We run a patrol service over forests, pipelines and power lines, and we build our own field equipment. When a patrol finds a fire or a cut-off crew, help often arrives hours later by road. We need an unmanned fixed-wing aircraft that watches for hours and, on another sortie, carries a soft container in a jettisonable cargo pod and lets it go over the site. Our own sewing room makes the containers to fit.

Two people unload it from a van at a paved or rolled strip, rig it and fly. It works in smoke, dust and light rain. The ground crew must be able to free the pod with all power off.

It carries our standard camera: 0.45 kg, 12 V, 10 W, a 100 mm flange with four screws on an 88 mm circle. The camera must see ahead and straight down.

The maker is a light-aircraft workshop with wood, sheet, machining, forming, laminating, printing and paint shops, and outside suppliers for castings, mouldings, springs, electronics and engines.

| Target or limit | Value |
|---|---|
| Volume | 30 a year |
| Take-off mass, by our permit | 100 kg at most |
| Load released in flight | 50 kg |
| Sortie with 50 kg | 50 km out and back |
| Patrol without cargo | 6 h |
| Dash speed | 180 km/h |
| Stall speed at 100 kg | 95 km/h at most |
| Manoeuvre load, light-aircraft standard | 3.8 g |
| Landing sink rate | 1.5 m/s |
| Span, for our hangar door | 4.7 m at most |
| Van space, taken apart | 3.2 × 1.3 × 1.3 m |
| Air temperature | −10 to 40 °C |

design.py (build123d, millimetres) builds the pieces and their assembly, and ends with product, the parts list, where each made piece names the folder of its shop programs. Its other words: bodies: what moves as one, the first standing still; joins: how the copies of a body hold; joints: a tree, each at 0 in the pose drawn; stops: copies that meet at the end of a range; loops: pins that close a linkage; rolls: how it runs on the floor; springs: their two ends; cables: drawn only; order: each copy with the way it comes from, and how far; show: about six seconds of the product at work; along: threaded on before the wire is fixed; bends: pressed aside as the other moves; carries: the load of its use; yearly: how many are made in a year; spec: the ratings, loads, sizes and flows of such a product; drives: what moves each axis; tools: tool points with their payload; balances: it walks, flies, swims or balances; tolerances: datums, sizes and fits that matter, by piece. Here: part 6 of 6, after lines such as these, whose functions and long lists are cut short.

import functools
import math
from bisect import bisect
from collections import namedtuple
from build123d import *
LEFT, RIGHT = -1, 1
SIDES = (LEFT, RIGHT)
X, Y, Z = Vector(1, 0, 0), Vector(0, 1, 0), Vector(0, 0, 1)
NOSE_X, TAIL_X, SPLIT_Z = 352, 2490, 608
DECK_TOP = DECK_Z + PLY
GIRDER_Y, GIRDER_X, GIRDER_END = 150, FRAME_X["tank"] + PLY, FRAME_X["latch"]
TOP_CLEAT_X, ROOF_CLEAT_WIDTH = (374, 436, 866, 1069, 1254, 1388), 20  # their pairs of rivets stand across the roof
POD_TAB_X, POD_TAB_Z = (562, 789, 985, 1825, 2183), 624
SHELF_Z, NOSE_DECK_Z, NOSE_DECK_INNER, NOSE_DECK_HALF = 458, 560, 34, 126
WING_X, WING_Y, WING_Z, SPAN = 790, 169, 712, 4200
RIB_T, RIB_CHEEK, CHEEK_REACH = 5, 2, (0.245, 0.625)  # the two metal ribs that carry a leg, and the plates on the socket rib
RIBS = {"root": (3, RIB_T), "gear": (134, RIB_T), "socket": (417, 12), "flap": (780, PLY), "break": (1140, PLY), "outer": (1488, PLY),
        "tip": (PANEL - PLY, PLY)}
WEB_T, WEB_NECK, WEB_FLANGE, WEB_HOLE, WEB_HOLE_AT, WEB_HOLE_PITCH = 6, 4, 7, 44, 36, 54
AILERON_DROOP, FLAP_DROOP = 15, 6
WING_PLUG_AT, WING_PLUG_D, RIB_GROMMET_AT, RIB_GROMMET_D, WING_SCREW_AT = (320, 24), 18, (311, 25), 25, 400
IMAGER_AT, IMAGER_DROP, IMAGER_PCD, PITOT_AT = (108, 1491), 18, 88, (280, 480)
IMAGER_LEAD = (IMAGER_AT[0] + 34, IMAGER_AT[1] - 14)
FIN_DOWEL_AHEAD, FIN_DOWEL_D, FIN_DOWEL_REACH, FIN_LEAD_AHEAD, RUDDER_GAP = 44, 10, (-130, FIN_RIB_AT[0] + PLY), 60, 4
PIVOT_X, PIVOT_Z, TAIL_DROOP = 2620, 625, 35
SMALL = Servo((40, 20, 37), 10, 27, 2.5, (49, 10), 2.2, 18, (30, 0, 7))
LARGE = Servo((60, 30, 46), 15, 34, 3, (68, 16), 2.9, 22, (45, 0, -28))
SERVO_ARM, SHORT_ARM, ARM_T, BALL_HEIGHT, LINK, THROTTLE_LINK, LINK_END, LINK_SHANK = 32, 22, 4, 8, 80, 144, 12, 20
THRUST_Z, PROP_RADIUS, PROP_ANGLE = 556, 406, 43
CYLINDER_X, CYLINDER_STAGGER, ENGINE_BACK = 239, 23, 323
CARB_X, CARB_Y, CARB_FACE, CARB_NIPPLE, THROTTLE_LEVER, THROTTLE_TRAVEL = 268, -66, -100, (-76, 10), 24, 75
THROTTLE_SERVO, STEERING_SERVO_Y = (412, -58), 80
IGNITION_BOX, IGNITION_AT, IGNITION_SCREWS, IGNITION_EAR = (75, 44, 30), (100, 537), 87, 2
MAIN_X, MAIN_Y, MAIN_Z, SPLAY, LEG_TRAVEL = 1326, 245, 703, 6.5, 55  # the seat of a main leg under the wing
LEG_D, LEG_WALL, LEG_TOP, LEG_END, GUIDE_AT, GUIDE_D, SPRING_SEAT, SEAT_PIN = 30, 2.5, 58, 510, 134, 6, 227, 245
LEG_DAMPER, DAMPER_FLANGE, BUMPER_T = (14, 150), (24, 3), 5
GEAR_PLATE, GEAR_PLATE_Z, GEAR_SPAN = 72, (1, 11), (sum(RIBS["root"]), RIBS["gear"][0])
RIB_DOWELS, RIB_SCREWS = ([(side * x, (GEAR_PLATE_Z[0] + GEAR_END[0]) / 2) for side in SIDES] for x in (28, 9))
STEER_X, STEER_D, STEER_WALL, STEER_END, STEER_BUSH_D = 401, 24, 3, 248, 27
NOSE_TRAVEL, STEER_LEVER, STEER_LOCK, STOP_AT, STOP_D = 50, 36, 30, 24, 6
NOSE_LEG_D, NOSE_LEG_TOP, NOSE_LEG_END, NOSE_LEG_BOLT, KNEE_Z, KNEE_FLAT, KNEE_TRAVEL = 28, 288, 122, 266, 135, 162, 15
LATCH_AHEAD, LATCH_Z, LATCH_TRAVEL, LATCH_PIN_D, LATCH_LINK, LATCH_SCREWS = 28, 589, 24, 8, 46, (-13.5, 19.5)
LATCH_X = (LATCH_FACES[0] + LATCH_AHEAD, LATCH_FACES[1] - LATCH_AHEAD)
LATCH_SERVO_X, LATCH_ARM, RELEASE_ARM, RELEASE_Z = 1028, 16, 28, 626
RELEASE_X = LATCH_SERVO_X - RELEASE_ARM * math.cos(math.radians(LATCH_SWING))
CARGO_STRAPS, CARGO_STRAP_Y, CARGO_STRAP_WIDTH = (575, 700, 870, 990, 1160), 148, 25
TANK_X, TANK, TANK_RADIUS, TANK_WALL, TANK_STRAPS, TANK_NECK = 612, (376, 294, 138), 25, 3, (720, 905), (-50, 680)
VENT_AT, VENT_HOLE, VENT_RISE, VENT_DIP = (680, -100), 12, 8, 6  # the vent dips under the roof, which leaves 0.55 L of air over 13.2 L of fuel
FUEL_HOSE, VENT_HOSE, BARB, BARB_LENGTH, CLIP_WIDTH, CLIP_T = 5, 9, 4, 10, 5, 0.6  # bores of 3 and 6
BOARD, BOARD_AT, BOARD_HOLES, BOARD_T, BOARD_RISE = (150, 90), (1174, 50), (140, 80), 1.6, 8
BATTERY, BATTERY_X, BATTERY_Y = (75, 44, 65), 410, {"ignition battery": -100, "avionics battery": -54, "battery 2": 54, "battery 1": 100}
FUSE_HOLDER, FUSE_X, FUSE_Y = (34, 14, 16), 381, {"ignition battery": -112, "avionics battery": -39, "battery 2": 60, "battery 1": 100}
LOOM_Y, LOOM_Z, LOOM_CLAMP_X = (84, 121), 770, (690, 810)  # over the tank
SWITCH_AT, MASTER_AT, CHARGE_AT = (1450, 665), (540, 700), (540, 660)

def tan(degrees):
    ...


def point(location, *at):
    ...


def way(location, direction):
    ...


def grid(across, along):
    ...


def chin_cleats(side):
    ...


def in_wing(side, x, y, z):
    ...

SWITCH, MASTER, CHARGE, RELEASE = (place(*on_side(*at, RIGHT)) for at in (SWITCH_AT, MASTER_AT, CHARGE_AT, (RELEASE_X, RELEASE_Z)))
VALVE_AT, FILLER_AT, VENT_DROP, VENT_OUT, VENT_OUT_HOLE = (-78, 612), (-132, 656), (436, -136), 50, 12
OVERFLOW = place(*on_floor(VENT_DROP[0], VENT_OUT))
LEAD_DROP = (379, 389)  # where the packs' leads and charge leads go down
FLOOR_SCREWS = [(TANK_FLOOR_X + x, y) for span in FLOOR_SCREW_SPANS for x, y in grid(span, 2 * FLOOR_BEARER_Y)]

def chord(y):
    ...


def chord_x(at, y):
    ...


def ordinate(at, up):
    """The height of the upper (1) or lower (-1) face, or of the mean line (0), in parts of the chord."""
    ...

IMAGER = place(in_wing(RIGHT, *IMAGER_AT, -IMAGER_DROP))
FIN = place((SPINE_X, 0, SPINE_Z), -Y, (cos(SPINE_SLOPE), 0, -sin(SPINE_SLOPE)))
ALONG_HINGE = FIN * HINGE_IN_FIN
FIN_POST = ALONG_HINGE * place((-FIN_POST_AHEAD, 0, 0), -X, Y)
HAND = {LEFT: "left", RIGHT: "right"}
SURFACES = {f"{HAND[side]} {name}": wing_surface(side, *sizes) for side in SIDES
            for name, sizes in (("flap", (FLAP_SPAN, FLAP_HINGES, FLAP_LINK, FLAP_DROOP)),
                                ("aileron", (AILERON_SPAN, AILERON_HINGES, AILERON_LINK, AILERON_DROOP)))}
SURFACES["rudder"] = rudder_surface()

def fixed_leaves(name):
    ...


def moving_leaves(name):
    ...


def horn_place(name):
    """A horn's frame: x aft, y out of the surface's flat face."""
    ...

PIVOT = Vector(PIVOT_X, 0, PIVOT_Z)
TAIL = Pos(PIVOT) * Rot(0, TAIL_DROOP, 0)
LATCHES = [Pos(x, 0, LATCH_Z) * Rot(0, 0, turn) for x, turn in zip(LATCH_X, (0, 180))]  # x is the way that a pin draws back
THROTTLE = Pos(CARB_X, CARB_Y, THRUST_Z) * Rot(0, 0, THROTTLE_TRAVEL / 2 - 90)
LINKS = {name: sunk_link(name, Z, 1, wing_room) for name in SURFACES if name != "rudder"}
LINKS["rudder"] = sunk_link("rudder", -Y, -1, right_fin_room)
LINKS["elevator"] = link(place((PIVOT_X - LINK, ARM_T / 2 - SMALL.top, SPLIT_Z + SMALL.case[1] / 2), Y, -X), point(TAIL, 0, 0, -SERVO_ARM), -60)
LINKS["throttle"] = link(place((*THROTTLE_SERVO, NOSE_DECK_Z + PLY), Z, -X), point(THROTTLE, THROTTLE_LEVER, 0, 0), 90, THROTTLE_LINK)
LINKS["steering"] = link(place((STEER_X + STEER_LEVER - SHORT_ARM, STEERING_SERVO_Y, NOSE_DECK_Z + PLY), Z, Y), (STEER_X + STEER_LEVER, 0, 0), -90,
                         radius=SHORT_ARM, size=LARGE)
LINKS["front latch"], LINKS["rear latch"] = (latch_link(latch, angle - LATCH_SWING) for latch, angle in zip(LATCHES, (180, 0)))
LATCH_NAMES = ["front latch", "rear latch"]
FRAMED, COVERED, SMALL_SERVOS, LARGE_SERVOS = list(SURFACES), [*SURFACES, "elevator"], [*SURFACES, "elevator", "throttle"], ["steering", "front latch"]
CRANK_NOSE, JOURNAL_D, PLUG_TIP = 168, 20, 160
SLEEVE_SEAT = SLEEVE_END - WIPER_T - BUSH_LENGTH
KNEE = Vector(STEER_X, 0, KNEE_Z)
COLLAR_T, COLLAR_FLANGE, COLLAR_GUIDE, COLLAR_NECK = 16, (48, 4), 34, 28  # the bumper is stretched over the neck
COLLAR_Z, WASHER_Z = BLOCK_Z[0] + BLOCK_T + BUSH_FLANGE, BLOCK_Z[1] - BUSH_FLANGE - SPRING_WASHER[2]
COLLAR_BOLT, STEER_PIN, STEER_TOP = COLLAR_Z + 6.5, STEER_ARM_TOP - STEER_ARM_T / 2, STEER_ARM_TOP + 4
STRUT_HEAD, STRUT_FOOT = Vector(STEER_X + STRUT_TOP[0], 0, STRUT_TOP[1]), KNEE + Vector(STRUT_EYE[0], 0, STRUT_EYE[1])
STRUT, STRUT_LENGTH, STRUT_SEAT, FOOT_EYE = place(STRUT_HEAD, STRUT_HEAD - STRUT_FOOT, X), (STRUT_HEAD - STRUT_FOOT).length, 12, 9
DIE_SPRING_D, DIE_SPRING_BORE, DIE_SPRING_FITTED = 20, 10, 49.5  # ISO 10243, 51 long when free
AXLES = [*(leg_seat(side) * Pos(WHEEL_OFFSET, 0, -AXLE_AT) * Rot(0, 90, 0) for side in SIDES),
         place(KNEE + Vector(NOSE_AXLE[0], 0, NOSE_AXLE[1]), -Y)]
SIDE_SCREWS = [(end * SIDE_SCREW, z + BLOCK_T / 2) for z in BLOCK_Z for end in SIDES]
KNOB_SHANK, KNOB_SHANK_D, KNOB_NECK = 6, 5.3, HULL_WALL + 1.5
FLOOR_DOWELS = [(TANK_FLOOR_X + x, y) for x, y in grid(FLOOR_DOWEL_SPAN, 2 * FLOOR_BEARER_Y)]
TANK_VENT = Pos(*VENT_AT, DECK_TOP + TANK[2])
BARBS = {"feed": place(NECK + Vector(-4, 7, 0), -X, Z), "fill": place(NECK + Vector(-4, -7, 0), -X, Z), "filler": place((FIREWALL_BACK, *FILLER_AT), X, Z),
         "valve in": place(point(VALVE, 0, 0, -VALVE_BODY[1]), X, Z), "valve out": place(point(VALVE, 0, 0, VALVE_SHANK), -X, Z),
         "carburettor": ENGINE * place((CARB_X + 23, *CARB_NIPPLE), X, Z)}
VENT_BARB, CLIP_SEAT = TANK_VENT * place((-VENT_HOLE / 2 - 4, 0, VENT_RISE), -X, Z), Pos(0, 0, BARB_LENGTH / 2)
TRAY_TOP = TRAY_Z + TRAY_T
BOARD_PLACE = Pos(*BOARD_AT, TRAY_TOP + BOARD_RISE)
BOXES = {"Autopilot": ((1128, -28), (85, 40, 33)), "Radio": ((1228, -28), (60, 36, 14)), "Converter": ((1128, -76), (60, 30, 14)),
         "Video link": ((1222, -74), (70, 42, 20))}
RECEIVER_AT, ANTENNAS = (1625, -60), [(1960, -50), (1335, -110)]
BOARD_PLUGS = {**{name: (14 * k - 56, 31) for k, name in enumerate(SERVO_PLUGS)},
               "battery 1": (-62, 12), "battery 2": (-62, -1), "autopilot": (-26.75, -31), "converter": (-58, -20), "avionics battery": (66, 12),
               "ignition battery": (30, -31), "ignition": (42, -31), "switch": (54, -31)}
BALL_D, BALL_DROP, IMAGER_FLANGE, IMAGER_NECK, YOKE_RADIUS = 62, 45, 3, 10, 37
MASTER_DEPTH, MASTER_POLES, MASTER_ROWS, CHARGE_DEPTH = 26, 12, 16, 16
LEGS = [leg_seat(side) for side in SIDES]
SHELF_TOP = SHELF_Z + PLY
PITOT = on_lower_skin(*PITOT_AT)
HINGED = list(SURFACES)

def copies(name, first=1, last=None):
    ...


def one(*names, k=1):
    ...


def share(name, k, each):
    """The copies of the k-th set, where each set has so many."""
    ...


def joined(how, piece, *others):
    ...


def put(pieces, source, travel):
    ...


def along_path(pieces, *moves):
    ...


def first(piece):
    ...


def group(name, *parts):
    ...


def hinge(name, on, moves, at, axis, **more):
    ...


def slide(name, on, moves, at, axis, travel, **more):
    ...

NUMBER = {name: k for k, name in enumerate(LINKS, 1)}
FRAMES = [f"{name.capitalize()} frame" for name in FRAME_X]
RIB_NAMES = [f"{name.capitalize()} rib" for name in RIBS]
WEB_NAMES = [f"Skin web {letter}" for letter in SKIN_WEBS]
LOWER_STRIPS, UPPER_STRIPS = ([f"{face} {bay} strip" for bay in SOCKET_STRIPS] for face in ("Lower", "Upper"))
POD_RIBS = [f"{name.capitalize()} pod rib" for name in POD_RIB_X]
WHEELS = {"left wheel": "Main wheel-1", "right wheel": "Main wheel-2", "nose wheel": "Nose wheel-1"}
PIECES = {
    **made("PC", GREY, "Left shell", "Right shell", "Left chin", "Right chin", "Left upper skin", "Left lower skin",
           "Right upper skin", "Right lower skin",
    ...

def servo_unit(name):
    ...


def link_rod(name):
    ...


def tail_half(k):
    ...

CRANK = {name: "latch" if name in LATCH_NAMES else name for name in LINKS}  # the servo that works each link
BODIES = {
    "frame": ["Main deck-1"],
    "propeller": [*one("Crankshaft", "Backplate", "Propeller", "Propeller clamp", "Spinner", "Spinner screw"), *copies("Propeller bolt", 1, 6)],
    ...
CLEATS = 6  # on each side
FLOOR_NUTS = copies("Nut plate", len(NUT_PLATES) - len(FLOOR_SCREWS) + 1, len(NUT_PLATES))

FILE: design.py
def side_joins(k, hand):
    shell, upper, lower, nose, pod, fin = one(*(f"{hand} {name}" for name in ("shell", "upper skin", "lower skin", "nose strip", "pod shell", "fin skin")))
    cleats, (low_cap, high_cap), ribs = share("Cleat", k, CLEATS), share("Spar cap", k, 2), one(*RIB_NAMES, k=k)
    girder, longeron, tail_longeron, web = one("Girder", "Longeron", "Tail longeron", "Spar web", k=k)
    roof_cleats, tabs = share("Roof cleat", k, len(TOP_CLEAT_X)), share("Pod tab", k, len(POD_TAB_X))
    skin_webs, low_strips, high_strips = (one(*names, k=k) for names in (WEB_NAMES, LOWER_STRIPS, UPPER_STRIPS))
    return [
        *joined("glue", shell, longeron, tail_longeron, *one("Spine strip", "Firewall", "Bulkhead", "Main deck", "Tail frame", "Tail stub", *FRAMES),
                "Fin block-1", "Fin foot-1"),
        *joined("glue", girder, *one("Main deck", *FRAMES[:5], "Centre socket"), "Latch bearer-2", *one("Root bush", "Wing receptacle", k=k)),
        ["Rear joiner-1", f"Root bush-{k}", "glue"],
        *joined("glue", longeron, *one("Firewall", "Firewall brace", "Bulkhead", *FRAMES[:6]), *roof_cleats),
        *joined("glue", tail_longeron, *one(*FRAMES[4:], "Tail frame", "Fin block")),
        *joined("glue", "Firewall brace-1", *cleats[4:]),
        *(join for n, ply in enumerate(one("Firewall", "Bulkhead", "Battery shelf", "Firewall"))
          for join in joined("glue", cleats[n], ply, *share("Nut plate", 4 * k - 3 + n, 2))),
        *([rivet_copy, (roof_cleats + tabs)[n // 2], "stake"] for n, rivet_copy in enumerate(share("Skin rivet", k, 22))),
        *joined("glue", "Main deck-1", *tabs, f"Latch bearer-{k}", f"Antenna-{k}"),
        *(join for doubler in share("Web doubler", k, 2) for join in joined("glue", doubler, web, low_cap, high_cap)),
        *joined("glue", lower, upper, nose, low_cap, *skin_webs, *low_strips, *ribs, f"Rear spar-{k}", *share("Servo frame", k, 2)),
        *joined("glue", upper, nose, high_cap, *skin_webs, *high_strips, *ribs, f"Rear spar-{k}"),
        *joined("glue", web, low_cap, high_cap, *ribs[:-1]), *joined("glue", f"Wing socket-{k}", *ribs[:3], *low_strips, *high_strips),
        *(join for cheek in share("Rib cheek", k, 2) for join in joined("glue", cheek, ribs[2], f"Wing socket-{k}", web)),
        *joined("glue", f"Gear plate-{k}", *ribs[:2]), *joined("press", f"Gear plate-{k}", *share("Rib dowel", k, 4)),
        [ribs[0], f"Plug grommet-{k}", "snap"], [f"Plug grommet-{k}", f"Wing plug-{k}", "snap"], [ribs[1], f"Rib grommet-{k}", "press"],
        *joined("glue", f"Rear spar-{k}", *share("Hinge fork", k, 6), *share("Hinge block", k, 6)),
        *joined("press", f"Leg housing-{k}", *one("Leg bush", "Bumper", k=k)), [f"Leg housing-{k}", f"Guide sleeve-{k}", "glue"],
        *joined("press", f"Guide sleeve-{k}", *one("Sleeve bush", "Wiper", k=k)), [f"Spring seat-{k}", f"Seat pin-{k}", "press"],
        *joined("glue", fin, *one("Lower fin rib", "Upper fin rib", "Fin post", "Fin foot", "Fin nose rod", "Fin cap")),
        *joined("glue", f"Tail skin A-{k}", *tail_half(k)[1:]), *joined("glue", f"Tail skin B-{k}", *tail_half(k)[2:]),
        *joined("glue", "Tail tube-1", f"Tail plug-{k}", *share("Tail rib", k, 2)), ["Drive pin-1", f"Tail inner rib-{k}", "glue"],
        ["Tail stub-1", f"Tail bush-{k}", "press"],
        *joined("glue", pod, *one("Keel strip", "Wheel tunnel", "Pod front", "Pod bulkhead", "Pod former", "Pod end", *POD_RIBS), f"Pod rail-{k}"),
        *joined("glue", f"Pod rail-{k}", *one("Pod front", "Pod bulkhead", *POD_RIBS)),
        *joined("press", f"Latch block-{k}", *share("Latch bush", k, 3)), [f"Eye bolt-{k}", f"Eye bush-{k}", "press"],
        ["Nose leg-1", f"Knee bush-{k}", "press"], *joined("press", f"Steering block-{k}", *share("Steering bush", k, 2)),
        *joined("glue", f"Floor bearer-{k}", "Tank floor-1", f"Floor dowel-{k}", f"Floor dowel-{k + 2}"),
        # The straps close by hook and loop, or by a buckle
        [f"Tank strap-{k}", "Fuel tank-1", "tie"], *joined("tie", f"Battery strap-{k}", *share("Battery", k, 2)),
        *joined("tie", f"Pod rail-{k}", *copies("Cargo strap", 1, len(CARGO_STRAPS))),
    ]


# Screws that have no lock nut are set with thread locker
JOINS = [
    *side_joins(1, "Left"), *side_joins(2, "Right"),
    *(one(f"Left {name}", f"Right {name}") + ["glue"] for name in ("shell", "pod shell", "fin skin")),
    *joined("glue", "Main deck-1", *one("Bulkhead", *FRAMES, "Tail frame", "Fin tube", "Fin dowel", "Satellite receiver"), *FLOOR_NUTS),
    ["Vent grommet-1", "Right chin-1", "snap"], *joined("press", "Firewall-1", "Filler-1", *copies("Tee nut", 1, 2)),
    ["Knob grommet-1", "Right shell-1", "snap"], ["Knob grommet-1", "Release knob-1", "press"],
    ["Bulkhead-1", "Latch bearer-1", "glue"], ["Latch frame-1", "Latch bearer-2", "glue"],
    *joined("glue", "Firewall-1", *one("Firewall brace", "Nose deck", "Steering deck", "Battery shelf"), *copies("Nut plate", 17, 18)),
    *joined("glue", "Bulkhead-1", *one("Nose deck", "Steering deck", "Battery shelf")),
    *joined("glue", "Nose deck-1", *copies("Small fuse holder", 1, 2)), *joined("glue", "Steering deck-1", *copies("Main fuse holder", 1, 2)),
    *joined("glue", "Longeron-2", *copies("Loom clamp", 1, len(LOOM_CLAMP_X))),
    *joined("glue", "Fin tube-1", "Lower fin rib-1", "Upper fin rib-1"), ["Fin dowel-1", "Lower fin rib-1", "glue"],
    *joined("glue", "Fin block-1", *one("Fin frame", "Rudder frame", "Fin tube", "Fin dowel")), *joined("glue", "Fin foot-1", *one("Fin post", "Fin tube", "Fin dowel")),
    *joined("glue", "Fin post-1", *share("Hinge fork", 5, 3), *share("Hinge block", 5, 3)), ["Right fin skin-1", "Servo frame-5", "glue"],
    *(one("Hinge block", "Hinge fork", k=k) + ["glue"] for k in range(1, 3 * len(HINGED) + 1)),
    *(join for name in HINGED for join in joined("glue", f"{name.capitalize()}-1", f"Horn-{NUMBER[name]}", *share("Hinge eye", NUMBER[name], 3))),
    ["Tail horn-1", "Tail tube-1", "glue"], ["Tail horn-1", "Drive pin-1", "press"], *joined("press", "Steering pin-1", "Steering arm-1", "Nose damper rod-1"),
    ["Thrust collar-1", "Nose bumper-1", "press"], ["Strut barrel-1", "Strut foot-1", "glue"],
    *joined("press", "Tail stub-1", *copies("Stub insert", 1, 4)),  # the knurled inserts are melted in
    *joined("glue", "Right lower skin-1", "Imager mount-1", "Pitot probe-1"),
    *(join for k, tyre in enumerate(WHEELS.values(), 1) for join in joined("press", tyre, *share("Outer ring", k, 2))),
    *joined("glue", "Pod front-1", "Front beam-1", "Wheel tunnel-1"), ["Pod bulkhead-1", "Rear beam-1", "glue"],
    *joined("press", "Fuel tank-1", "Tank stopper-1", "Tank vent-1"),  # their rubber swells behind the wall
    *joined("glue", "Avionics tray-1", *one(*BOXES)),  # on foam tape, as are receiver and antennas, so that they can be changed
]

TRAVEL = {"flap": (-FLAP_DROOP, 33 - FLAP_DROOP), "aileron": (-15 - AILERON_DROOP, 15 - AILERON_DROOP), "rudder": (-25, 25)}  # trailing edge down is positive
JOINTS = [
    hinge("propeller", "frame", "propeller", (CRANK_NOSE + 20, 0, THRUST_Z), -X),
    *(hinge(name, "frame", name, point(surface.hinge, 0, 0, surface.hinges[1]), way(surface.hinge, Z) * surface.hand,
            range=list(TRAVEL[name.split()[-1]])) for name, surface in SURFACES.items()),
    # Unpowered, the stabilator hangs at the end of its travel; in flight it works 15 degrees each way from level
    hinge("elevator", "frame", "elevator", PIVOT, Y, range=[-15 - TAIL_DROOP, 0]),
    hinge("steering", "frame", "steering", (STEER_X, 0, STEER_PIN), Z, range=[-STEER_LOCK, STEER_LOCK]),
    slide("nose leg", "steering", "nose leg", (STEER_X, 0, STEER_PIN), Z, NOSE_TRAVEL),
    hinge("throttle", "frame", "throttle", THROTTLE.position + Z * 10, -Z, range=[0, THROTTLE_TRAVEL]),
    slide("front latch", "frame", "front latch", LATCHES[0].position, X, LATCH_TRAVEL),
    {"name": "rear latch", "type": "slide", "on": "frame", "moves": "rear latch", "at": list(LATCHES[1].position), "axis": list(-X)},
    *(hinge(f"{CRANK[name]} servo", "frame", f"{CRANK[name]} arm", point(LINKS[name].servo, 0, 0, 8), LINKS[name].axis)
      for name in (*SMALL_SERVOS, *LARGE_SERVOS)),
    *(hinge(f"{name} link", f"{CRANK[name]} arm", f"{name} rod", made_link.ends[0].position, made_link.axis) for name, made_link in LINKS.items()),
    *(slide(f"{HAND[side]} leg", "frame", f"{HAND[side]} leg", point(leg, 0, 0, -SLEEVE_SEAT), way(leg, Z), LEG_TRAVEL) for side, leg in zip(SIDES, LEGS)),
    hinge("knee", "nose leg", "rocker", KNEE, -Y, range=[0, KNEE_TRAVEL]),
    hinge("strut head", "nose leg", "damper", STRUT_HEAD, Y),
    {"name": "strut", "type": "slide", "on": "damper", "moves": "damper rod", "at": list(point(STRUT, 0, 0, -40)), "axis": list(way(STRUT, Z))},
    *(hinge(name, carrier, name, axle.position, way(axle, Z)) for name, carrier, axle in zip(WHEELS, ("left leg", "right leg", "rocker"), AXLES)),
    hinge("imager pan", "frame", "imager yoke", point(IMAGER, 0, 0, -9), Z, range=[-170, 170]),
    hinge("imager tilt", "imager yoke", "imager ball", point(IMAGER, 0, 0, -BALL_DROP), -Y, range=[0, 90]),
    # Once it is off its tabs the pod falls free
    slide("pod", "frame", "pod", (LATCH_X[0], 0, SPLIT_Z), -Z, 340, comes_out=True, holds_by=["Latch pin-1", "Eye bush-1"],
          after={"front latch": LATCH_TRAVEL}),
]

RATINGS = {SMALL: (4.2, 6, 400), LARGE: (7, 10, 300)}  # N m rated and peak, degrees a second
LINK_YIELD = 0.9
GEARING = {**dict.fromkeys(COVERED, 1), "throttle": THROTTLE_LEVER / SERVO_ARM, "steering": STEER_LEVER / SHORT_ARM}


def servo_drive(name):
    rated, peak, speed = RATINGS[LINKS[name].size]
    if name in GEARING:
        gain, speed = LINK_YIELD * GEARING[name], speed / GEARING[name]
    else:
        gain, speed = 1000 / LATCH_ARM, math.radians(speed) * LATCH_ARM
    return {"joint": name, "by": servo_unit(name), "rated": round(rated * gain, 1), "peak": round(peak * gain, 1), "speed": round(speed)}


DRIVES = [
    {"joint": "propeller", "by": ["Engine-1", "Crankshaft-1"], "rated": 17, "peak": 19, "speed": 7000 * 6},
    *(servo_drive(name) for name in (*SMALL_SERVOS, *LARGE_SERVOS)),
    {"joint": "imager pan", "by": ["Imager base-1", "Imager yoke-1"], "rated": 0.1, "peak": 0.2, "speed": 90},
    {"joint": "imager tilt", "by": ["Imager yoke-1", "Imager ball-1"], "rated": 0.1, "peak": 0.2, "speed": 90},
]


def link_steps(name, source=None, travel=30):
    """Builds a rod with its two ball links and their lock nuts, and screws it to arm and horn."""
    k, made_link = NUMBER[name], LINKS[name]
    ends = [put(one(*names, k=2 * k - 1 + end), way(at, -X), 25) for end, at in enumerate(made_link.ends)
            for names in (["Link nut"], ["Link end", "Link ball"])]
    return [group(f"{name} link", first(link_rod(name)), *ends), put(f"@{name} link", source or made_link.axis, travel),
            put(share("Link screw", k, 2), made_link.axis, 20)]


def covered_servo(name):
    k, out = NUMBER[name], way(LINKS[name].servo, -Y)
    return [group(f"{name} hatch", first(f"Servo cover-{k}"), put(servo_unit(name), -out, 60), put(share("Servo screw", k, 4), LINKS[name].axis, 20)),
            put(f"@{name} hatch", out, 40), put(share("Cover screw", k, 4), out, 20)]


def standing_servo(name):
    screws = share("Large servo screw", LARGE_SERVOS.index(name) + 1, 4) if name in LARGE_SERVOS else share("Servo screw", NUMBER[name], 4)
    out = LINKS[name].axis
    return [put(servo_unit(name), out, 60), along_path(screws, out * 11, X * -100) if name in LATCH_NAMES else put(screws, out, 20)]


def surface_steps(name):
    k = NUMBER[name]
    hinges = [put([fork, eye], way(leaf, -X), 50)
              for fork, eye, leaf in zip(share("Hinge fork", k, 3), share("Hinge eye", k, 3), moving_leaves(name))]
    return [group(name, first(f"{name.capitalize()}-1"), put(f"Horn-{k}", way(horn_place(name), Y), 20), *hinges),
            put(f"@{name}", way(fixed_leaves(name)[0], X), 80), *covered_servo(name), *link_steps(name)]


def wheel_steps(k, source):
    name, out = list(WHEELS)[k - 1], way(AXLES[k - 1], Z)
    rings = [one("Outer ring", "Inner ring", k=2 * k - 1 + end) for end in (0, 1)]
    spacers = share("Axle spacer", k, 2)
    return [group(name, first(WHEELS[name]), put(rings[0], -out, 20), put(f"Bearing spacer-{k}", out, 30), put(rings[1], out, 20),
                  put(spacers[0], -out, 10), put(spacers[1], out, 10)),
            put(f"@{name}", source, 130), put(f"Axle-{k}", out, 60), put(f"Axle nut-{k}", -out, 20)]


def leg_steps(k):
    up, out, aft = (way(LEGS[k - 1], axis) for axis in (Z, X, Y))
    guides, screws = share("Guide screw", k, 2), share("Housing screw", k, 4)
    unit = group(f"spring unit {k}", {"put": one("Leg damper", "Leg damper rod", k=k)}, put(f"Leg spring-{k}", -up, 240), put(f"Spring seat-{k}", -up, 20))
    slider = group(f"slider {k}", first(f"Leg tube-{k}"), unit, put(f"@spring unit {k}", up, 200), put(f"Seat pin-{k}", aft, 40),
                   put(f"Leg shoe-{k}", -up, 70), put(f"Shoe bolt-{k}", out, 55), put(f"Shoe nut-{k}", -out, 20),
                   put(f"Fork-{k}", out, 50), put(share("Fork screw", k, 4), -out, 40), *wheel_steps(k, -up))
    leg = group(f"leg {k}", first(f"Leg housing-{k}"), put(f"Leg bush-{k}", up, 80), put(f"Bumper-{k}", up, 20), put(f"Guide sleeve-{k}", -up, 70),
                put(f"Sleeve bush-{k}", -up, 30), put(f"Wiper-{k}", -up, 20), slider, put(f"@slider {k}", -up, 300),
                put(guides[0], -out, 20), put(guides[1], out, 20))
    return [leg, put(f"@leg {k}", -up, 40), along_path(screws[:2], up * -30, aft * 100), along_path(screws[2:], up * -30, aft * -100)]


def wing_steps(k, side):
    hand, out, ribs = HAND[side], Y * side, one(*RIB_NAMES, k=k)
    screws, dowels, cheeks = share("Rib screw", k, 4), share("Rib dowel", k, 4), share("Rib cheek", k, 2)
    root = group(f"gear box {k}", first(f"Gear plate-{k}"), put(dowels[:2], -out, 20), put(dowels[2:], out, 20), put(ribs[0], -out, 20),
                 put(screws[:2], -out, 20), put(f"Plug grommet-{k}", out, 20), put(f"Wing plug-{k}", out, 40),
                 put(ribs[1], out, 20), put([*screws[2:], f"Rib grommet-{k}"], out, 20))
    socket = group(f"socket rib {k}", first(ribs[2]), put(cheeks[0], Y, 20), put(cheeks[1], -Y, 20))
    rear = group(f"rear spar {k}", first(f"Rear spar-{k}"), put(share("Hinge block", k, 6), -X, 20))
    parts = [first(f"{hand.capitalize()} lower skin-1"), put([f"Spar cap-{2 * k - 1}", *one(*LOWER_STRIPS, k=k), f"{hand.capitalize()} nose strip-1"], Z, 40),
             put(f"Spar web-{k}", Z, 40), put(share("Web doubler", k, 2), Z, 90), socket, put(f"@socket rib {k}", Z, 90), put(ribs[3:], Z, 90),
             rear, put(f"@rear spar {k}", Z, 70), root, put(f"@gear box {k}", Z, 90), put(f"Wing socket-{k}", -out, 440),
             put(share("Servo frame", k, 2), Z, 80), put([f"Spar cap-{2 * k}", *one(*WEB_NAMES, *UPPER_STRIPS, k=k)], Z, 90),
             put(f"{hand.capitalize()} upper skin-1", Z, 80),
             *surface_steps(f"{hand} flap"), *surface_steps(f"{hand} aileron"), *leg_steps(k)]
    if side == RIGHT:
        parts += [put("Pitot probe-1", -Z, 30), put("Imager mount-1", -Z, 20), put(one("Imager base", "Imager yoke", "Imager ball"), -Z, 20),
                  put(copies("Imager screw", 1, 4), -Z, 20)]
    return [group(f"{hand} wing", *parts), put(f"@{hand} wing", out, 450), put(f"Wing screw-{k}", -Z, 40)]


def tail_steps(k, side):
    under, over = (f"Tail skin {letter}-{k}" for letter in ("AB" if side == LEFT else "BA"))
    up = way(TAIL, Z)
    return [group(f"tail half {k}", first(under), put([f"Tail tip rib-{k}", f"Tail inner rib-{k}", *share("Tail rib", k, 2)], up, 40),
                  put(one("Tail spar", "Tail nose rod", k=k), up, 40), put(over, up, 40)),
            put(f"@tail half {k}", Y * side, 450), put(f"Tail screw-{k}", Y * side, 25)]


def cleats_of(*numbers):
    return [f"Cleat-{number + CLEATS * k}" for k in (0, 1) for number in numbers]


def chin_cleat_steps(k, side):
    found = []
    for n, (cleat, at) in enumerate(zip(share("Cleat", k, CLEATS), chin_cleats(side)), 4 * k - 3):
        found += [group(f"chin cleat {n}", first(cleat), put(share("Nut plate", n, 2), way(at, -Z), 25)), put(f"@chin cleat {n}", Y * side if n % 4 else -Z, 140)]
    return found


def latch_steps(k):
    back, (front, middle, rear) = way(LATCHES[k - 1], X), share("Latch bush", k, 3)
    return [group(f"latch {k}", first(f"Latch block-{k}"), put(front, -back, 20), put(middle, back, 30), put(rear, back, 20), put(f"Latch pin-{k}", back, 60)),
            put(f"@latch {k}", -Z, 30)]


def shell_steps(k, side):
    rivets, screws = share("Skin rivet", k, 22), [put(share("Chin screw", n, 2), way(at, Z), 15) for n, at in enumerate(chin_cleats(side), 4 * k - 3)]
    return [put(rivets[:12], Z, 10), put(rivets[12:], Y * side, 10), *screws]


UP_FIN, FIN_LEFT, STRUT_UP = way(ALONG_HINGE, Y), way(FIN, Z), way(STRUT, Z)
PANEL_PARTS = [(SWITCH, "Arming switch-1", "Switch nut-1"), (MASTER, "Master switch-1", "Master nut-1"), (CHARGE, "Charge socket-1", "Socket nut-1")]
ORDER = [
    first("Firewall-1"), put(["Filler-1", *copies("Tee nut", 1, 2)], -X, 30), put("Fuel valve-1", X, 30), put("Valve nut-1", -X, 20),
    put(copies("Hose clip", 3, 4), X, 10), put("Hose clip-5", -X, 10), put(copies("Nut plate", 17, 18), X, 20),
    *(group(f"block {k}", first(f"Steering block-{k}"), put(f"Steering bush-{2 * k - 1}", Z, 20), put(f"Steering bush-{2 * k}", -Z, 20)) for k in (1, 2)),
    put("@block 1", X, 30), put(copies("Wide washer", 1, 2), -X, 20), put(copies("Block screw", 1, 2), -X, 30), put("Battery shelf-1", X, 100),
    put("Thrust collar-1", Z, 70), put("Nose bumper-1", Z, 20), put("Nose spring-1", Z, 100), put("Spring washer-1", Z, 20),
    put("@block 2", X, 30), put(copies("Wide washer", 3, 4), -X, 20), put(copies("Block screw", 3, 4), -X, 30),
    group("strut", {"put": one("Damper", "Damper rod")}, put("Strut spring-1", STRUT_UP, 70), put("Strut foot-1", -STRUT_UP, 20),
          put("Strut barrel-1", STRUT_UP, 95)),
    group("nose leg", first("Nose leg-1"), put("Knee bush-1", -Y, 20), put("Knee bush-2", Y, 20), put("Knee sleeve-1", Y, 40),
          put("Strut lug-1", -X, 20), put("Lug screw-1", X, 45),
          put("@strut", -X, 40), put("Strut head bolt-1", -Y, 30), put("Strut nut-1", Y, 20), put("Strut sleeve-1", Y, 40),
          put("Strut spacer-1", -Y, 20), put("Strut spacer-2", Y, 20), put("Rocker-1", -Y, 20), put("Rocker-2", Y, 20),
          put(one("Knee bolt", "Strut foot bolt"), -Y, 60), put(["Knee nut-1", "Strut nut-2"], Y, 20), *wheel_steps(3, -Z),
          put("Steering tube-1", Z, 50), put("Nose leg bolt-1", -Y, 45), put("Nose leg nut-1", Y, 20)),
    put("@nose leg", -Z, 230), put(one("Nose damper", "Nose damper rod"), Z, 200), put("Cross bolt-1", -Y, 55), put("Cross nut-1", Y, 20),
    put(copies("Side plate", 1, 2), Z, 200), *(put(share("Side screw, thread lock", k, len(SIDE_SCREWS)), Y * side, 20) for k, side in enumerate(SIDES, 1)),
    put("Steering arm-1", Z, 30), put("Steering pin-1", -Y, 45), put("Stop screw-1", Z, 30), put(one("Nose deck", "Steering deck"), X, 100),
    put([*copies("Small fuse holder", 1, 2), *copies("Main fuse holder", 1, 2)], -Z, 20),
    *standing_servo("steering"), *link_steps("steering"), *standing_servo("throttle"),
    put("Firewall brace-1", X, 30), put(cleats_of(5, 6), X, 30), put(copies("Firewall rivet", 1, 8), -X, 20),
    put("Ignition box-1", -X, 20), put(copies("Ignition screw", 1, 2), -X, 30),
    group("engine", {"put": one("Engine", "Crankshaft")}, put("Engine plate-1", X, 20), put(copies("Crankcase screw", 1, 4), X, 30),
          put(one("Carburettor", "Throttle lever"), -Y, 40), put("Carburettor plate-1", -Y, 30), put("Air filter-1", -Y, 30),
          put(copies("Carburettor screw", 1, 2), -Y, 100), put("Hose clip-6", X, 10)),
    put(copies("Mount washer", 1, 4), X, 20), put(copies("Mount bolt", 1, 4), X, 60), put(copies("Standoff", 1, 4), -X, 50), put("@engine", -X, 40),
    put(copies("Mount nut", 1, 4), -X, 14),
    put("Silencer-1", Y, 40), put(copies("Silencer screw", 1, 2), Y, 90), put("Silencer-2", -Y, 40), put(copies("Silencer screw", 3, 4), -Y, 90),
    *link_steps("throttle", -X, 200),
    put(copies("Trim weight", 1, 2), X, 100), put(copies("Trim screw", 1, 2), X, 80),
    put(copies("Battery", 1, len(BATTERY_Y)), X, 100), {"put": copies("Battery strap", 1, 2), "in_place": "wound"},
    put("Bulkhead-1", X, 40), put(copies("Bulkhead screw", 1, 4), X, 30), put("Main deck-1", X, 80), put(one(*FRAMES), Z, 30),
    put(copies("Latch bearer", 1, 2), Z, 30), put("Girder-1", -Y, 40), put("Girder-2", Y, 40), *latch_steps(1), *latch_steps(2),
    put(copies("Wide washer", 5, 8), Z, 20), put(copies("Latch screw", 1, 4), Z, 40), put(FLOOR_NUTS, Z, 20),
    group("tail", first("Tail stub-1"), put(copies("Stub insert", 1, 4), -X, 20), put("Tail bush-1", -Y, 20), put("Tail bush-2", Y, 20),
          put("Tail frame-1", -X, 120), put(copies("Stub screw", 1, 4), -X, 20), *covered_servo("elevator")),
    put("Centre socket-1", Y, 340), put("Root bush-1", -Y, 30), put("Root bush-2", Y, 30), put("Wing receptacle-1", Y, 40),
    put("Wing receptacle-2", -Y, 40),
    group("avionics", first("Avionics tray-1"), put([*copies("Board spacer", 1, 4), *copies("Tray damper", 1, 4), *one(*BOXES)], Z, 20),
          put([*copies("Board screw", 1, 4), *copies("Tray screw", 1, 4)], -Z, 20),
          put("Power board-1", Z, 40), put(copies("Board screw", 5, 8), Z, 20)),
    put("@avionics", -Z, 50), put(copies("Damper screw", 1, 4), Z, 20), put(["Satellite receiver-1", *copies("Antenna", 1, 2)], Z, 30),
    *standing_servo("front latch"), *link_steps("rear latch"),
    put([*copies("Longeron", 1, 2), *copies("Tail longeron", 1, 2), "Spine strip-1"], Z, 60), put("Fin block-1", Z, 40),
    put(copies("Roof cleat", 1, 2 * len(TOP_CLEAT_X)), Z, 40), put(copies("Loom clamp", 1, len(LOOM_CLAMP_X)), Y, 20),
    *chin_cleat_steps(1, LEFT), *chin_cleat_steps(2, RIGHT), put(copies("Edge rivet", 1, 4), -X, 20),
    put(share("Pod tab", 1, 5), -Y, 40), put(share("Pod tab", 2, 5), Y, 40),
    group("right shell", first("Right shell-1"), *(step for at, inner, outer in PANEL_PARTS for step in (put(inner, way(at, -Z), 40), put(outer, way(at, Z), 40))),
          put("Knob grommet-1", Y, 20), put("Release knob-1", Y, 20)),
    put("Left shell-1", -Y, 180), put("@right shell", Y, 180), put("Left chin-1", -Y, 170), put("Right chin-1", Y, 170),
    put("Vent grommet-1", way(OVERFLOW, Z), 10),
    *shell_steps(1, LEFT), *shell_steps(2, RIGHT), put("@tail", X, 120),
    group("fin post", first("Fin post-1"), put(share("Hinge block", 5, 3), way(FIN_POST, Z), 20)),
    group("fin", first("Right fin skin-1"), put("@fin post", FIN_LEFT, 40), put(["Fin nose rod-1", "Servo frame-5"], FIN_LEFT, 40),
          put(one("Lower fin rib", "Upper fin rib", "Fin foot"), FIN_LEFT, 60), put(one("Fin tube", "Fin dowel"), -UP_FIN, 380),
          put("Left fin skin-1", FIN_LEFT, 40), put("Fin cap-1", Z, 20), *surface_steps("rudder")), put("@fin", UP_FIN, 170),
    group("tail horn", first("Tail horn-1"), put("Drive pin-1", Y, 40)), put("@tail horn", X, 60),
    group("tail tube", first("Tail tube-1"), put("Tail plug-1", -Y, 20), put("Tail plug-2", Y, 20)), put("@tail tube", Y, 580),
    *link_steps("elevator"), *tail_steps(1, LEFT), *tail_steps(2, RIGHT),
    put(one("Joiner", "Rear joiner"), Y, 780), *wing_steps(1, LEFT), *wing_steps(2, RIGHT),
    put("Backplate-1", -X, 50), put("Propeller-1", -X, 50), put("Propeller clamp-1", -X, 20), put(copies("Propeller bolt", 1, 6), -X, 60),
    put("Spinner-1", -X, 140), put("Spinner screw-1", -X, 20),
    group("tank", first("Tank floor-1"), put(copies("Floor dowel", 1, len(FLOOR_DOWELS)), -Z, 20), put(copies("Floor bearer", 1, 2), -Z, 30),
          put("Fuel tank-1", Z, 30), put("Tank stopper-1", -X, 40), put("Tank vent-1", Z, 20), put("Vent clip-1", -X, 10),
          {"put": copies("Tank strap", 1, 2), "in_place": "wound"}),
    put("@tank", -Z, 200), put(copies("Floor washer", 1, len(FLOOR_SCREWS)), -Z, 20), put(copies("Floor screw", 1, len(FLOOR_SCREWS)), -Z, 40),
    put(copies("Hose clip", 1, 2), -X, 10), *link_steps("front latch"),
    *(group(f"beam {k}", first(f"Eye bolt-{k}"), put(f"Eye bush-{k}", X, 20), put(f"Eye nut-{2 * k - 1}", -Z, 50), put(f"Eye washer-{2 * k - 1}", -Z, 50),
            put(beam, -Z, 50), put(f"Eye washer-{2 * k}", -Z, 20), put(f"Eye nut-{2 * k}", -Z, 20))
      for k, beam in enumerate(one("Front beam", "Rear beam"), 1)),
    group("pod", first("Left pod shell-1"), put("Keel strip-1", Z, 30), put(one("Pod front", "Pod bulkhead", "Pod former", "Pod end", *POD_RIBS), Z, 240),
          put("Right pod shell-1", Y, 180), put("Wheel tunnel-1", Z, 240), put("@beam 1", Z, 80), put("@beam 2", Z, 80), put(copies("Pod rail", 1, 2), Z, 50),
          {"put": copies("Cargo strap", 1, len(CARGO_STRAPS)), "in_place": "threaded"}),
    put("@pod", -Z, 60),  # with both pins drawn back, by the servo or by the hand release
]


def cable(d, finish, *corners):
    """Runs straight from corner to corner, and takes each in a bend of three and a half diameters."""
    corners = [Vector(corner) for corner in corners]
    ways = [(end - start).normalized() for start, end in zip(corners, corners[1:])]
    through = [(corners[0], ways[0])]
    for corner, before, after in zip(corners[1:], ways, ways[1:]):
        lead = max(3.5 * d * tan(before.get_angle(after) / 2), d)
        through += [(corner - before * lead, before), (corner + after * lead, after)]
    return {"d": d, "finish": finish, "through": [["frame", list(at), list(heading)] for at, heading in (*through, (corners[-1], ways[-1]))]}


def from_board(plug, z):
    """Up from a plug of the power board."""
    foot = point(BOARD_PLACE, *BOARD_PLUGS[plug], BOARD_T)
    return [foot, Vector(foot.X, foot.Y, z)]


def onto_box(name, z, x=0, y=0):
    (at_x, at_y), size = BOXES[name]
    return [Vector(at_x + x, at_y + y, z), Vector(at_x + x, at_y + y, TRAY_TOP + size[2])]


def into_servo(name, run):
    return [point(LINKS[name].servo, Vector(LINKS[name].size.lead) + X * ahead) for ahead in (run, 0)]


def nose_loom(plug, y):
    """Over the joiner, and through two clamps over the tank."""
    return [*from_board(plug, 765), (1066, y, 765), (985, y, 765), (900, y, LOOM_Z), (665, y, LOOM_Z), (590, y, 760)]


def into_nose(plug, y, x, z):
    """On over the master switch, and down to the height of the bulkhead's window."""
    return [*nose_loom(plug, y), (560, y, 757), (515, y, 735), (x, y, z)]


def onto_fuse(y, z, drop=LEAD_DROP[0]):
    """Forward through the bulkhead, and down the back of the firewall."""
    return [(drop, y, z), (drop, y, NOSE_DECK_Z)]


def switched_leads(plug, d, lane, pole):
    """From the board to a pole of the master switch, and from there to the pack's fuse."""
    low, high = sorted((point(MASTER, pole * MASTER_POLES, row * MASTER_ROWS / 2, -MASTER_DEPTH) for row in SIDES), key=lambda spot: spot.Z)
    return [cable(d, POWER, *nose_loom(plug, lane), (high.X, lane, 756), (high.X, lane, high.Z), high),
            cable(d, POWER, low, (low.X, FUSE_Y[plug], low.Z), *onto_fuse(FUSE_Y[plug], low.Z))]


def charge_lead(pin, y):
    start = point(CHARGE, *pin, -CHARGE_DEPTH)
    return cable(3, POWER, start, (start.X, y, start.Z), *onto_fuse(y, start.Z, LEAD_DROP[1]))


def pack_tail(plug):
    """From a pack to its fuses; it unplugs there."""
    return cable(7 if plug.startswith("battery") else 4, POWER, *[(LEAD_DROP[0], FUSE_Y[plug], z) for z in (PACK_TOP, NOSE_DECK_Z - FUSE_HOLDER[2])])


def release_wire():
    """From the arm of the latch servo, up through the deck and out to the knob."""
    lobe = point(LINKS["front latch"].arm, 0, -RELEASE_ARM, LARGE.top - ARM_T - 0.8)
    wire = cable(1.5, BRAID, lobe, (RELEASE_X, 45, lobe.Z), (RELEASE_X, 125, RELEASE_Z - 1), (RELEASE_X, 140, RELEASE_Z - 1), point(RELEASE, 0, 0, -KNOB_SHANK))
    wire["through"][0][0] = "latch arm"
    return wire


def tail_loom(plug, y):
    return [*from_board(plug, 680), (1310, y, 680), (2060, y, 680)]


def at_root(side, y, x=0, z=0):
    return in_wing(side, WING_PLUG_AT[0] + x, y, WING_PLUG_AT[1] + z)


def into_receptacle(side, x, z):
    return [at_root(side, y, x, z) for y in (-60, GIRDER_Y - WING_Y - 10)]


def in_ribs(side, at, y):
    return in_wing(side, chord_x(at, y), y, ordinate(at, 0) * chord(y))


def wing_lead(side, x, z, at):
    """From the wing's plug through the two inner ribs, between the foam webs E and F."""
    return [at_root(side, 20, x, z), at_root(side, 50, x, z), in_wing(side, RIB_GROMMET_AT[0] + x, 120, RIB_GROMMET_AT[1] + z), in_ribs(side, at, 440) + Z * z]


def root_lead(name, side, x, z):
    ends = into_receptacle(side, x, z)
    return [*from_board(name, ends[0].Z), *ends]


PACK_TOP = SHELF_TOP + BATTERY[2]

SIGNAL, POWER, BRAID, HOSE = "black rubber", "red rubber", "#9a9a9a plastic", "#c8b060 plastic"
IGNITION_DROP, PLUG_LEAD_AT = 42, (335, 88)

# Each lead is drawn as one cable with all its cores: 2 x 4 mm2 in 7, 0.75 mm2 in 4, 0.34 mm2 in 3. The plugs suit them: XT60, JST VH and JST XH
# The nose loom lies in a braided sleeve, and the plywood that it passes is lined with grommet strip
# Supply rails
#   Each pack has two fuses 15 above it: 30 A (4 mm2) or 5 A (0.75 mm2) for its lead, and 5 A for its charge lead
#   7.4 V, 36 A peak: batteries 1 and 2 (15 Ah each, 8 hours at 25 W), each through a pole of the master switch, an XT60 plug and a second 30 A fuse,
#     which keeps the other pack from feeding a fault in its lead, to seven servos of 3 A and two of 5 A when stalled, and to the converter; each of
#     these branches has a resettable fuse of its own on the board
#   5 V, 1.5 A: the board's regulator, to the autopilot; from there to radio, satellite receiver and pitot sensor. Diodes feed it from the avionics
#     battery, through the third pole of the master switch and a fuse, or from the servo rail, whichever is higher: a servo can't pull it down
#   12 V, 2 A: the converter, to the video link, and from there through the right wing's plug to the imager and its two motors
#   7.4 V, 1 A: the ignition battery, through its fuses, the arming switch and the relay, to the ignition; switch or relay stops the engine
# Each servo has its own plug on the board, with supply, return and one pulse output of the autopilot; its position sensor is inside it
# The imager's lead holds two Ethernet pairs too: they bring pan and tilt commands from the video link, and take the video to it
# All four packs are charged at 4 A through the charge socket, with the pod on and the master switch off; each balances its own cells
CABLES = [
    *switched_leads("battery 1", 7, 88, -1),
    *switched_leads("battery 2", 7, 96, 0),
    *switched_leads("avionics battery", 4, 102.5, 1),
    cable(4, POWER, *into_nose("ignition battery", 107, 480, 669), (480, FUSE_Y["ignition battery"], 669), *onto_fuse(FUSE_Y["ignition battery"], 669)),
    *(charge_lead(pin, FUSE_Y[plug]) for pin, plug in zip(grid(6, 6), ("avionics battery", "battery 1", "ignition battery", "battery 2"))),
    *map(pack_tail, FUSE_Y),
    cable(3, POWER, *into_nose("ignition", 111, 484, 681), (484, IGNITION_DROP, 681), (LEAD_DROP[0], IGNITION_DROP, 681), (LEAD_DROP[0], IGNITION_DROP, 543),
          (337, IGNITION_DROP, 543), (337, IGNITION_AT[0] - IGNITION_BOX[1] / 2, 543)),
    cable(3, SIGNAL, *into_nose("throttle", 114.5, 470, 674), (470, THROTTLE_SERVO[1], 674), (371, THROTTLE_SERVO[1], 674), *into_servo("throttle", 11)),
    cable(4, SIGNAL, *into_nose("steering", 118.5, 480, 684), (440, 118.5, 684), (415, 144, 650), *into_servo("steering", 19)),
    cable(4, SIGNAL, *from_board("front latch", 690), (LATCH_SERVO_X, -65, 690), *into_servo("front latch", 20)),
    release_wire(),
    cable(3, SIGNAL, *tail_loom("elevator", 26), (2280, 26, 648), (2330, 26, 648), (2440, -9, 622), *into_servo("elevator", 14)),
    cable(3, SIGNAL, *tail_loom("rudder", 20), (2150, 20, 660),
          *(point(ALONG_HINGE, -ahead, along, 0) for ahead, along in ((FIN_LEAD_AHEAD, -62), (FIN_LEAD_AHEAD, 89), (31, 102))),
          *into_servo("rudder", 19)),
    *(cable(3, SIGNAL, *root_lead(f"{HAND[side]} {name}", side, x, -3)) for side in SIDES for name, x in (("flap", 3), ("aileron", -3))),
    *(cable(3, SIGNAL, *wing_lead(side, 3, -3, 0.502), *into_servo(f"{HAND[side]} flap", 52)) for side in SIDES),
    *(cable(3, SIGNAL, *wing_lead(side, -3, -3, 0.49), in_ribs(side, 0.465, 560), in_ribs(side, 0.48, 780), in_ribs(side, 0.48, 1160),
            *into_servo(f"{HAND[side]} aileron", 20)) for side in SIDES),
    cable(3, SIGNAL, *wing_lead(RIGHT, 3, 3, 0.502), point(PITOT, 0, 0, 36), point(PITOT, 0, 0, 6)),
    cable(4, SIGNAL, *wing_lead(RIGHT, -3, 3, 0.49), in_ribs(RIGHT, 0.465, 480) + Z * 6, in_ribs(RIGHT, 0.467, 780) + Z * 3,
          *(in_ribs(RIGHT, at, sum(RIBS["break"]) + WEB_HOLE_AT) for at in (0.48, 0.35)), in_wing(RIGHT, *IMAGER_LEAD, 14), in_wing(RIGHT, *IMAGER_LEAD, -IMAGER_DROP)),
    cable(4, SIGNAL, *onto_box("Video link", 739, -25, 10)[::-1], *into_receptacle(RIGHT, -3, 3)),
    cable(3, POWER, *onto_box("Converter", 640, 20, -8)[::-1], *onto_box("Video link", 640, -25, -10)),
    cable(3, SIGNAL, *onto_box("Autopilot", 660, 26, -12)[::-1], *onto_box("Video link", 660, -10, -10)),
    cable(3, SIGNAL, *onto_box("Video link", 650, 25, -10)[::-1], (ANTENNAS[1][0] - 30, ANTENNAS[1][1], 650), (ANTENNAS[1][0] - 30, ANTENNAS[1][1], DECK_TOP + 3),
          (ANTENNAS[1][0] - 14, ANTENNAS[1][1], DECK_TOP + 3)),
    cable(3, SIGNAL, *onto_box("Autopilot", 739, -35)[::-1], *into_receptacle(RIGHT, 3, 3)),
    cable(3, POWER, *from_board("converter", 655), *onto_box("Converter", 655, -6)),
    cable(5, SIGNAL, *from_board("autopilot", 650), *onto_box("Autopilot", 650, 18)),
    cable(3, SIGNAL, *onto_box("Autopilot", 645, 34, 8)[::-1], *onto_box("Radio", 645, -15, 8)),
    cable(3, SIGNAL, *onto_box("Autopilot", 672, 34, -12)[::-1], (*RECEIVER_AT, 672), (*RECEIVER_AT, DECK_TOP + 16)),
    cable(3, SIGNAL, *onto_box("Radio", 680, 18)[::-1], (1860, ANTENNAS[0][1], 680), (1915, ANTENNAS[0][1], DECK_TOP + 3),
          (ANTENNAS[0][0] - 14, ANTENNAS[0][1], DECK_TOP + 3)),
    cable(3, POWER, *from_board("switch", SWITCH_AT[1]), point(SWITCH, 0, 0, -60), point(SWITCH, 0, 0, -15)),
    cable(6, BRAID, (*PLUG_LEAD_AT, IGNITION_AT[1] + IGNITION_BOX[0] / 2), (*PLUG_LEAD_AT, 690), (285, 8, THRUST_Z + PLUG_TIP - 3),
          (CYLINDER_X + 3, 0, THRUST_Z + PLUG_TIP - 3)),
    cable(6, BRAID, (*PLUG_LEAD_AT, IGNITION_AT[1] - IGNITION_BOX[0] / 2), (*PLUG_LEAD_AT, 425), (305, 8, THRUST_Z - PLUG_TIP + 3),
          (CYLINDER_X + CYLINDER_STAGGER + 3, 0, THRUST_Z - PLUG_TIP + 3)),
    cable(3, SIGNAL, (NOSE_X - IGNITION_BOX[2], IGNITION_AT[0], THRUST_Z), (300, IGNITION_AT[0], THRUST_Z), (184, 60, THRUST_Z), (184, 22, THRUST_Z)),
    cable(FUEL_HOSE, HOSE, BARBS["feed"].position, (450, TANK_NECK[0] + 7, TANK_NECK[1]), (405, *VALVE_AT), BARBS["valve in"].position),
    cable(FUEL_HOSE, HOSE, BARBS["valve out"].position, (319, *VALVE_AT), (319, CARB_NIPPLE[0], THRUST_Z + CARB_NIPPLE[1]), BARBS["carburettor"].position),
    cable(FUEL_HOSE, HOSE, BARBS["fill"].position, (520, TANK_NECK[0] - 7, TANK_NECK[1]), (440, -100, 690), (395, *FILLER_AT), BARBS["filler"].position),
    # The vent opens under the right chin, away from both silencers; a pump of 2 L a minute that runs on raises the tank by less than 1 kPa
    cable(VENT_HOSE, HOSE, VENT_BARB.position, (615, VENT_AT[1], 762), (588, VENT_AT[1], 723), (555, -119, 690), (445, -117, 664), (405, VENT_DROP[1], 630),
          (405, VENT_DROP[1], 525), (*VENT_DROP, 494), (*VENT_DROP, 414), *(point(OVERFLOW, 0, 0, out) for out in (-38, 14))),
]

# The dowel holes of ribs and gear plate lie so closely in place that any rib goes onto any plate
RIB_HOLE_ZONE, PLATE_HOLE_ZONE = 0.045, 0.02
TOLERANCES = {
    **{name: {"features": [{"at": [MAIN_X - WING_X + x, z, RIB_T / 2], "position": RIB_HOLE_ZONE} for x, z in RIB_DOWELS]} for name in RIB_NAMES[:2]},
    "Gear plate": {"features": [{"at": [x, y - out * RIB_T, z], "position": PLATE_HOLE_ZONE} for y, out in zip(GEAR_SPAN, SIDES) for x, z in RIB_DOWELS]},
}

product = {
    "name": "Fixed-wing patrol UAV with cargo pod",
    "yearly": 30,
    "pieces": PIECES,
    "bodies": BODIES,
    "joins": JOINS,
    "joints": JOINTS,
    "loops": [*({"between": [f"{name} rod", name], "at": list(made_link.ends[1].position), "axis": list(made_link.axis)}
                for name, made_link in LINKS.items()),
              {"between": ["damper rod", "rocker"], "at": list(STRUT_FOOT), "axis": list(Y)}],
    "stops": [*({"joint": f"{HAND[side]} leg", "at": at, "between": [f"Leg tube-{k}", f"Guide screw-{2 * k}"]} for k, side in enumerate(SIDES, 1)
                for at in (0, LEG_TRAVEL)),
              {"joint": "knee", "at": 0, "between": ["Strut foot-1", "Damper-1"]},
              {"joint": "knee", "at": KNEE_TRAVEL, "between": ["Strut barrel-1", "Damper-1"]},
              {"joint": "nose leg", "at": 0, "between": ["Thrust collar-1", "Steering bush-1"]},
              {"joint": "nose leg", "at": NOSE_TRAVEL, "between": ["Thrust collar-1", "Spring washer-1"]},
              *({"joint": "steering", "at": side * STEER_LOCK, "between": ["Steering arm-1", "Stop screw-1"]} for side in SIDES)],
    "bends": [*(one("Bumper", "Leg tube", k=k) for k in (1, 2)), one("Nose bumper", "Spring washer")],
    "springs": [*({"copy": f"Leg spring-{k}", "from": ["frame", list(point(leg, 0, 0, -DAMPER_FLANGE[1]))],
                   "to": [f"{HAND[side]} leg", list(point(leg, 0, 0, -SPRING_SEAT))]} for k, (side, leg) in enumerate(zip(SIDES, LEGS), 1)),
                {"copy": "Nose spring-1", "from": ["frame", [STEER_X, 0, WASHER_Z]], "to": ["nose leg", [STEER_X, 0, COLLAR_Z + COLLAR_T]]},
                {"copy": "Strut spring-1", "from": ["damper rod", list(point(STRUT, 0, 0, -STRUT_SEAT))],
                 "to": ["damper", list(point(STRUT, 0, 0, -STRUT_SEAT - DIE_SPRING_FITTED))]}],
    "drives": DRIVES,
    "tools": [{"on": "Middle pod rib-1", "at": [930, 0, 520], "payload_kg": 50}],
    "carries": [{"on": one(*POD_RIBS), "newtons": 490}],  # the soft container spans from rib to rib
    "balances": True,  # it flies
    "rolls": {"along": [-1, 0, 0], "wheels": [[name, tyre] for name, tyre in WHEELS.items()]},
    "cables": CABLES,
    "order": ORDER,
    "tolerances": TOLERANCES,
    "show": [
        {"move": {"left aileron": -30, "elevator": -50, "rudder": 25, "steering": 25, "imager pan": 80, "propeller": 360}, "seconds": 1.2},
        {"move": {"left aileron": 0, "right aileron": -30, "elevator": -20, "rudder": -25, "steering": -25, "imager pan": -60, "imager tilt": 45,
                  "propeller": 1080}, "seconds": 1.2},
        {"move": {"left aileron": -15, "right aileron": -15, "elevator": -35, "rudder": 0, "steering": 0, "left flap": 26, "right flap": 26,
                  "throttle": 75, "imager pan": 0, "imager tilt": 90, "propeller": 2160}, "seconds": 1},
        {"move": {"roll": 900, "elevator": -46, "propeller": 5040}, "seconds": 1.6, "steady": True},
        {"move": {"front latch": LATCH_TRAVEL, "propeller": 5760}, "seconds": 0.4, "steady": True},
        {"move": {"pod": 340, "propeller": 7200}, "seconds": 1},
    ],
    "spec": {"size": [2800, SPAN, None], "grams": 44000, "volts": 7.4,
             "flows": [{"of": "petrol", "bar": 0.01, "in": list(point(TANK_VENT, 0, 0, -TANK_WALL - VENT_DIP + 1)),
                        "out": list(point(VENT_BARB, 0, 0, BARB_LENGTH - 1)), "bore": 5}]},
}
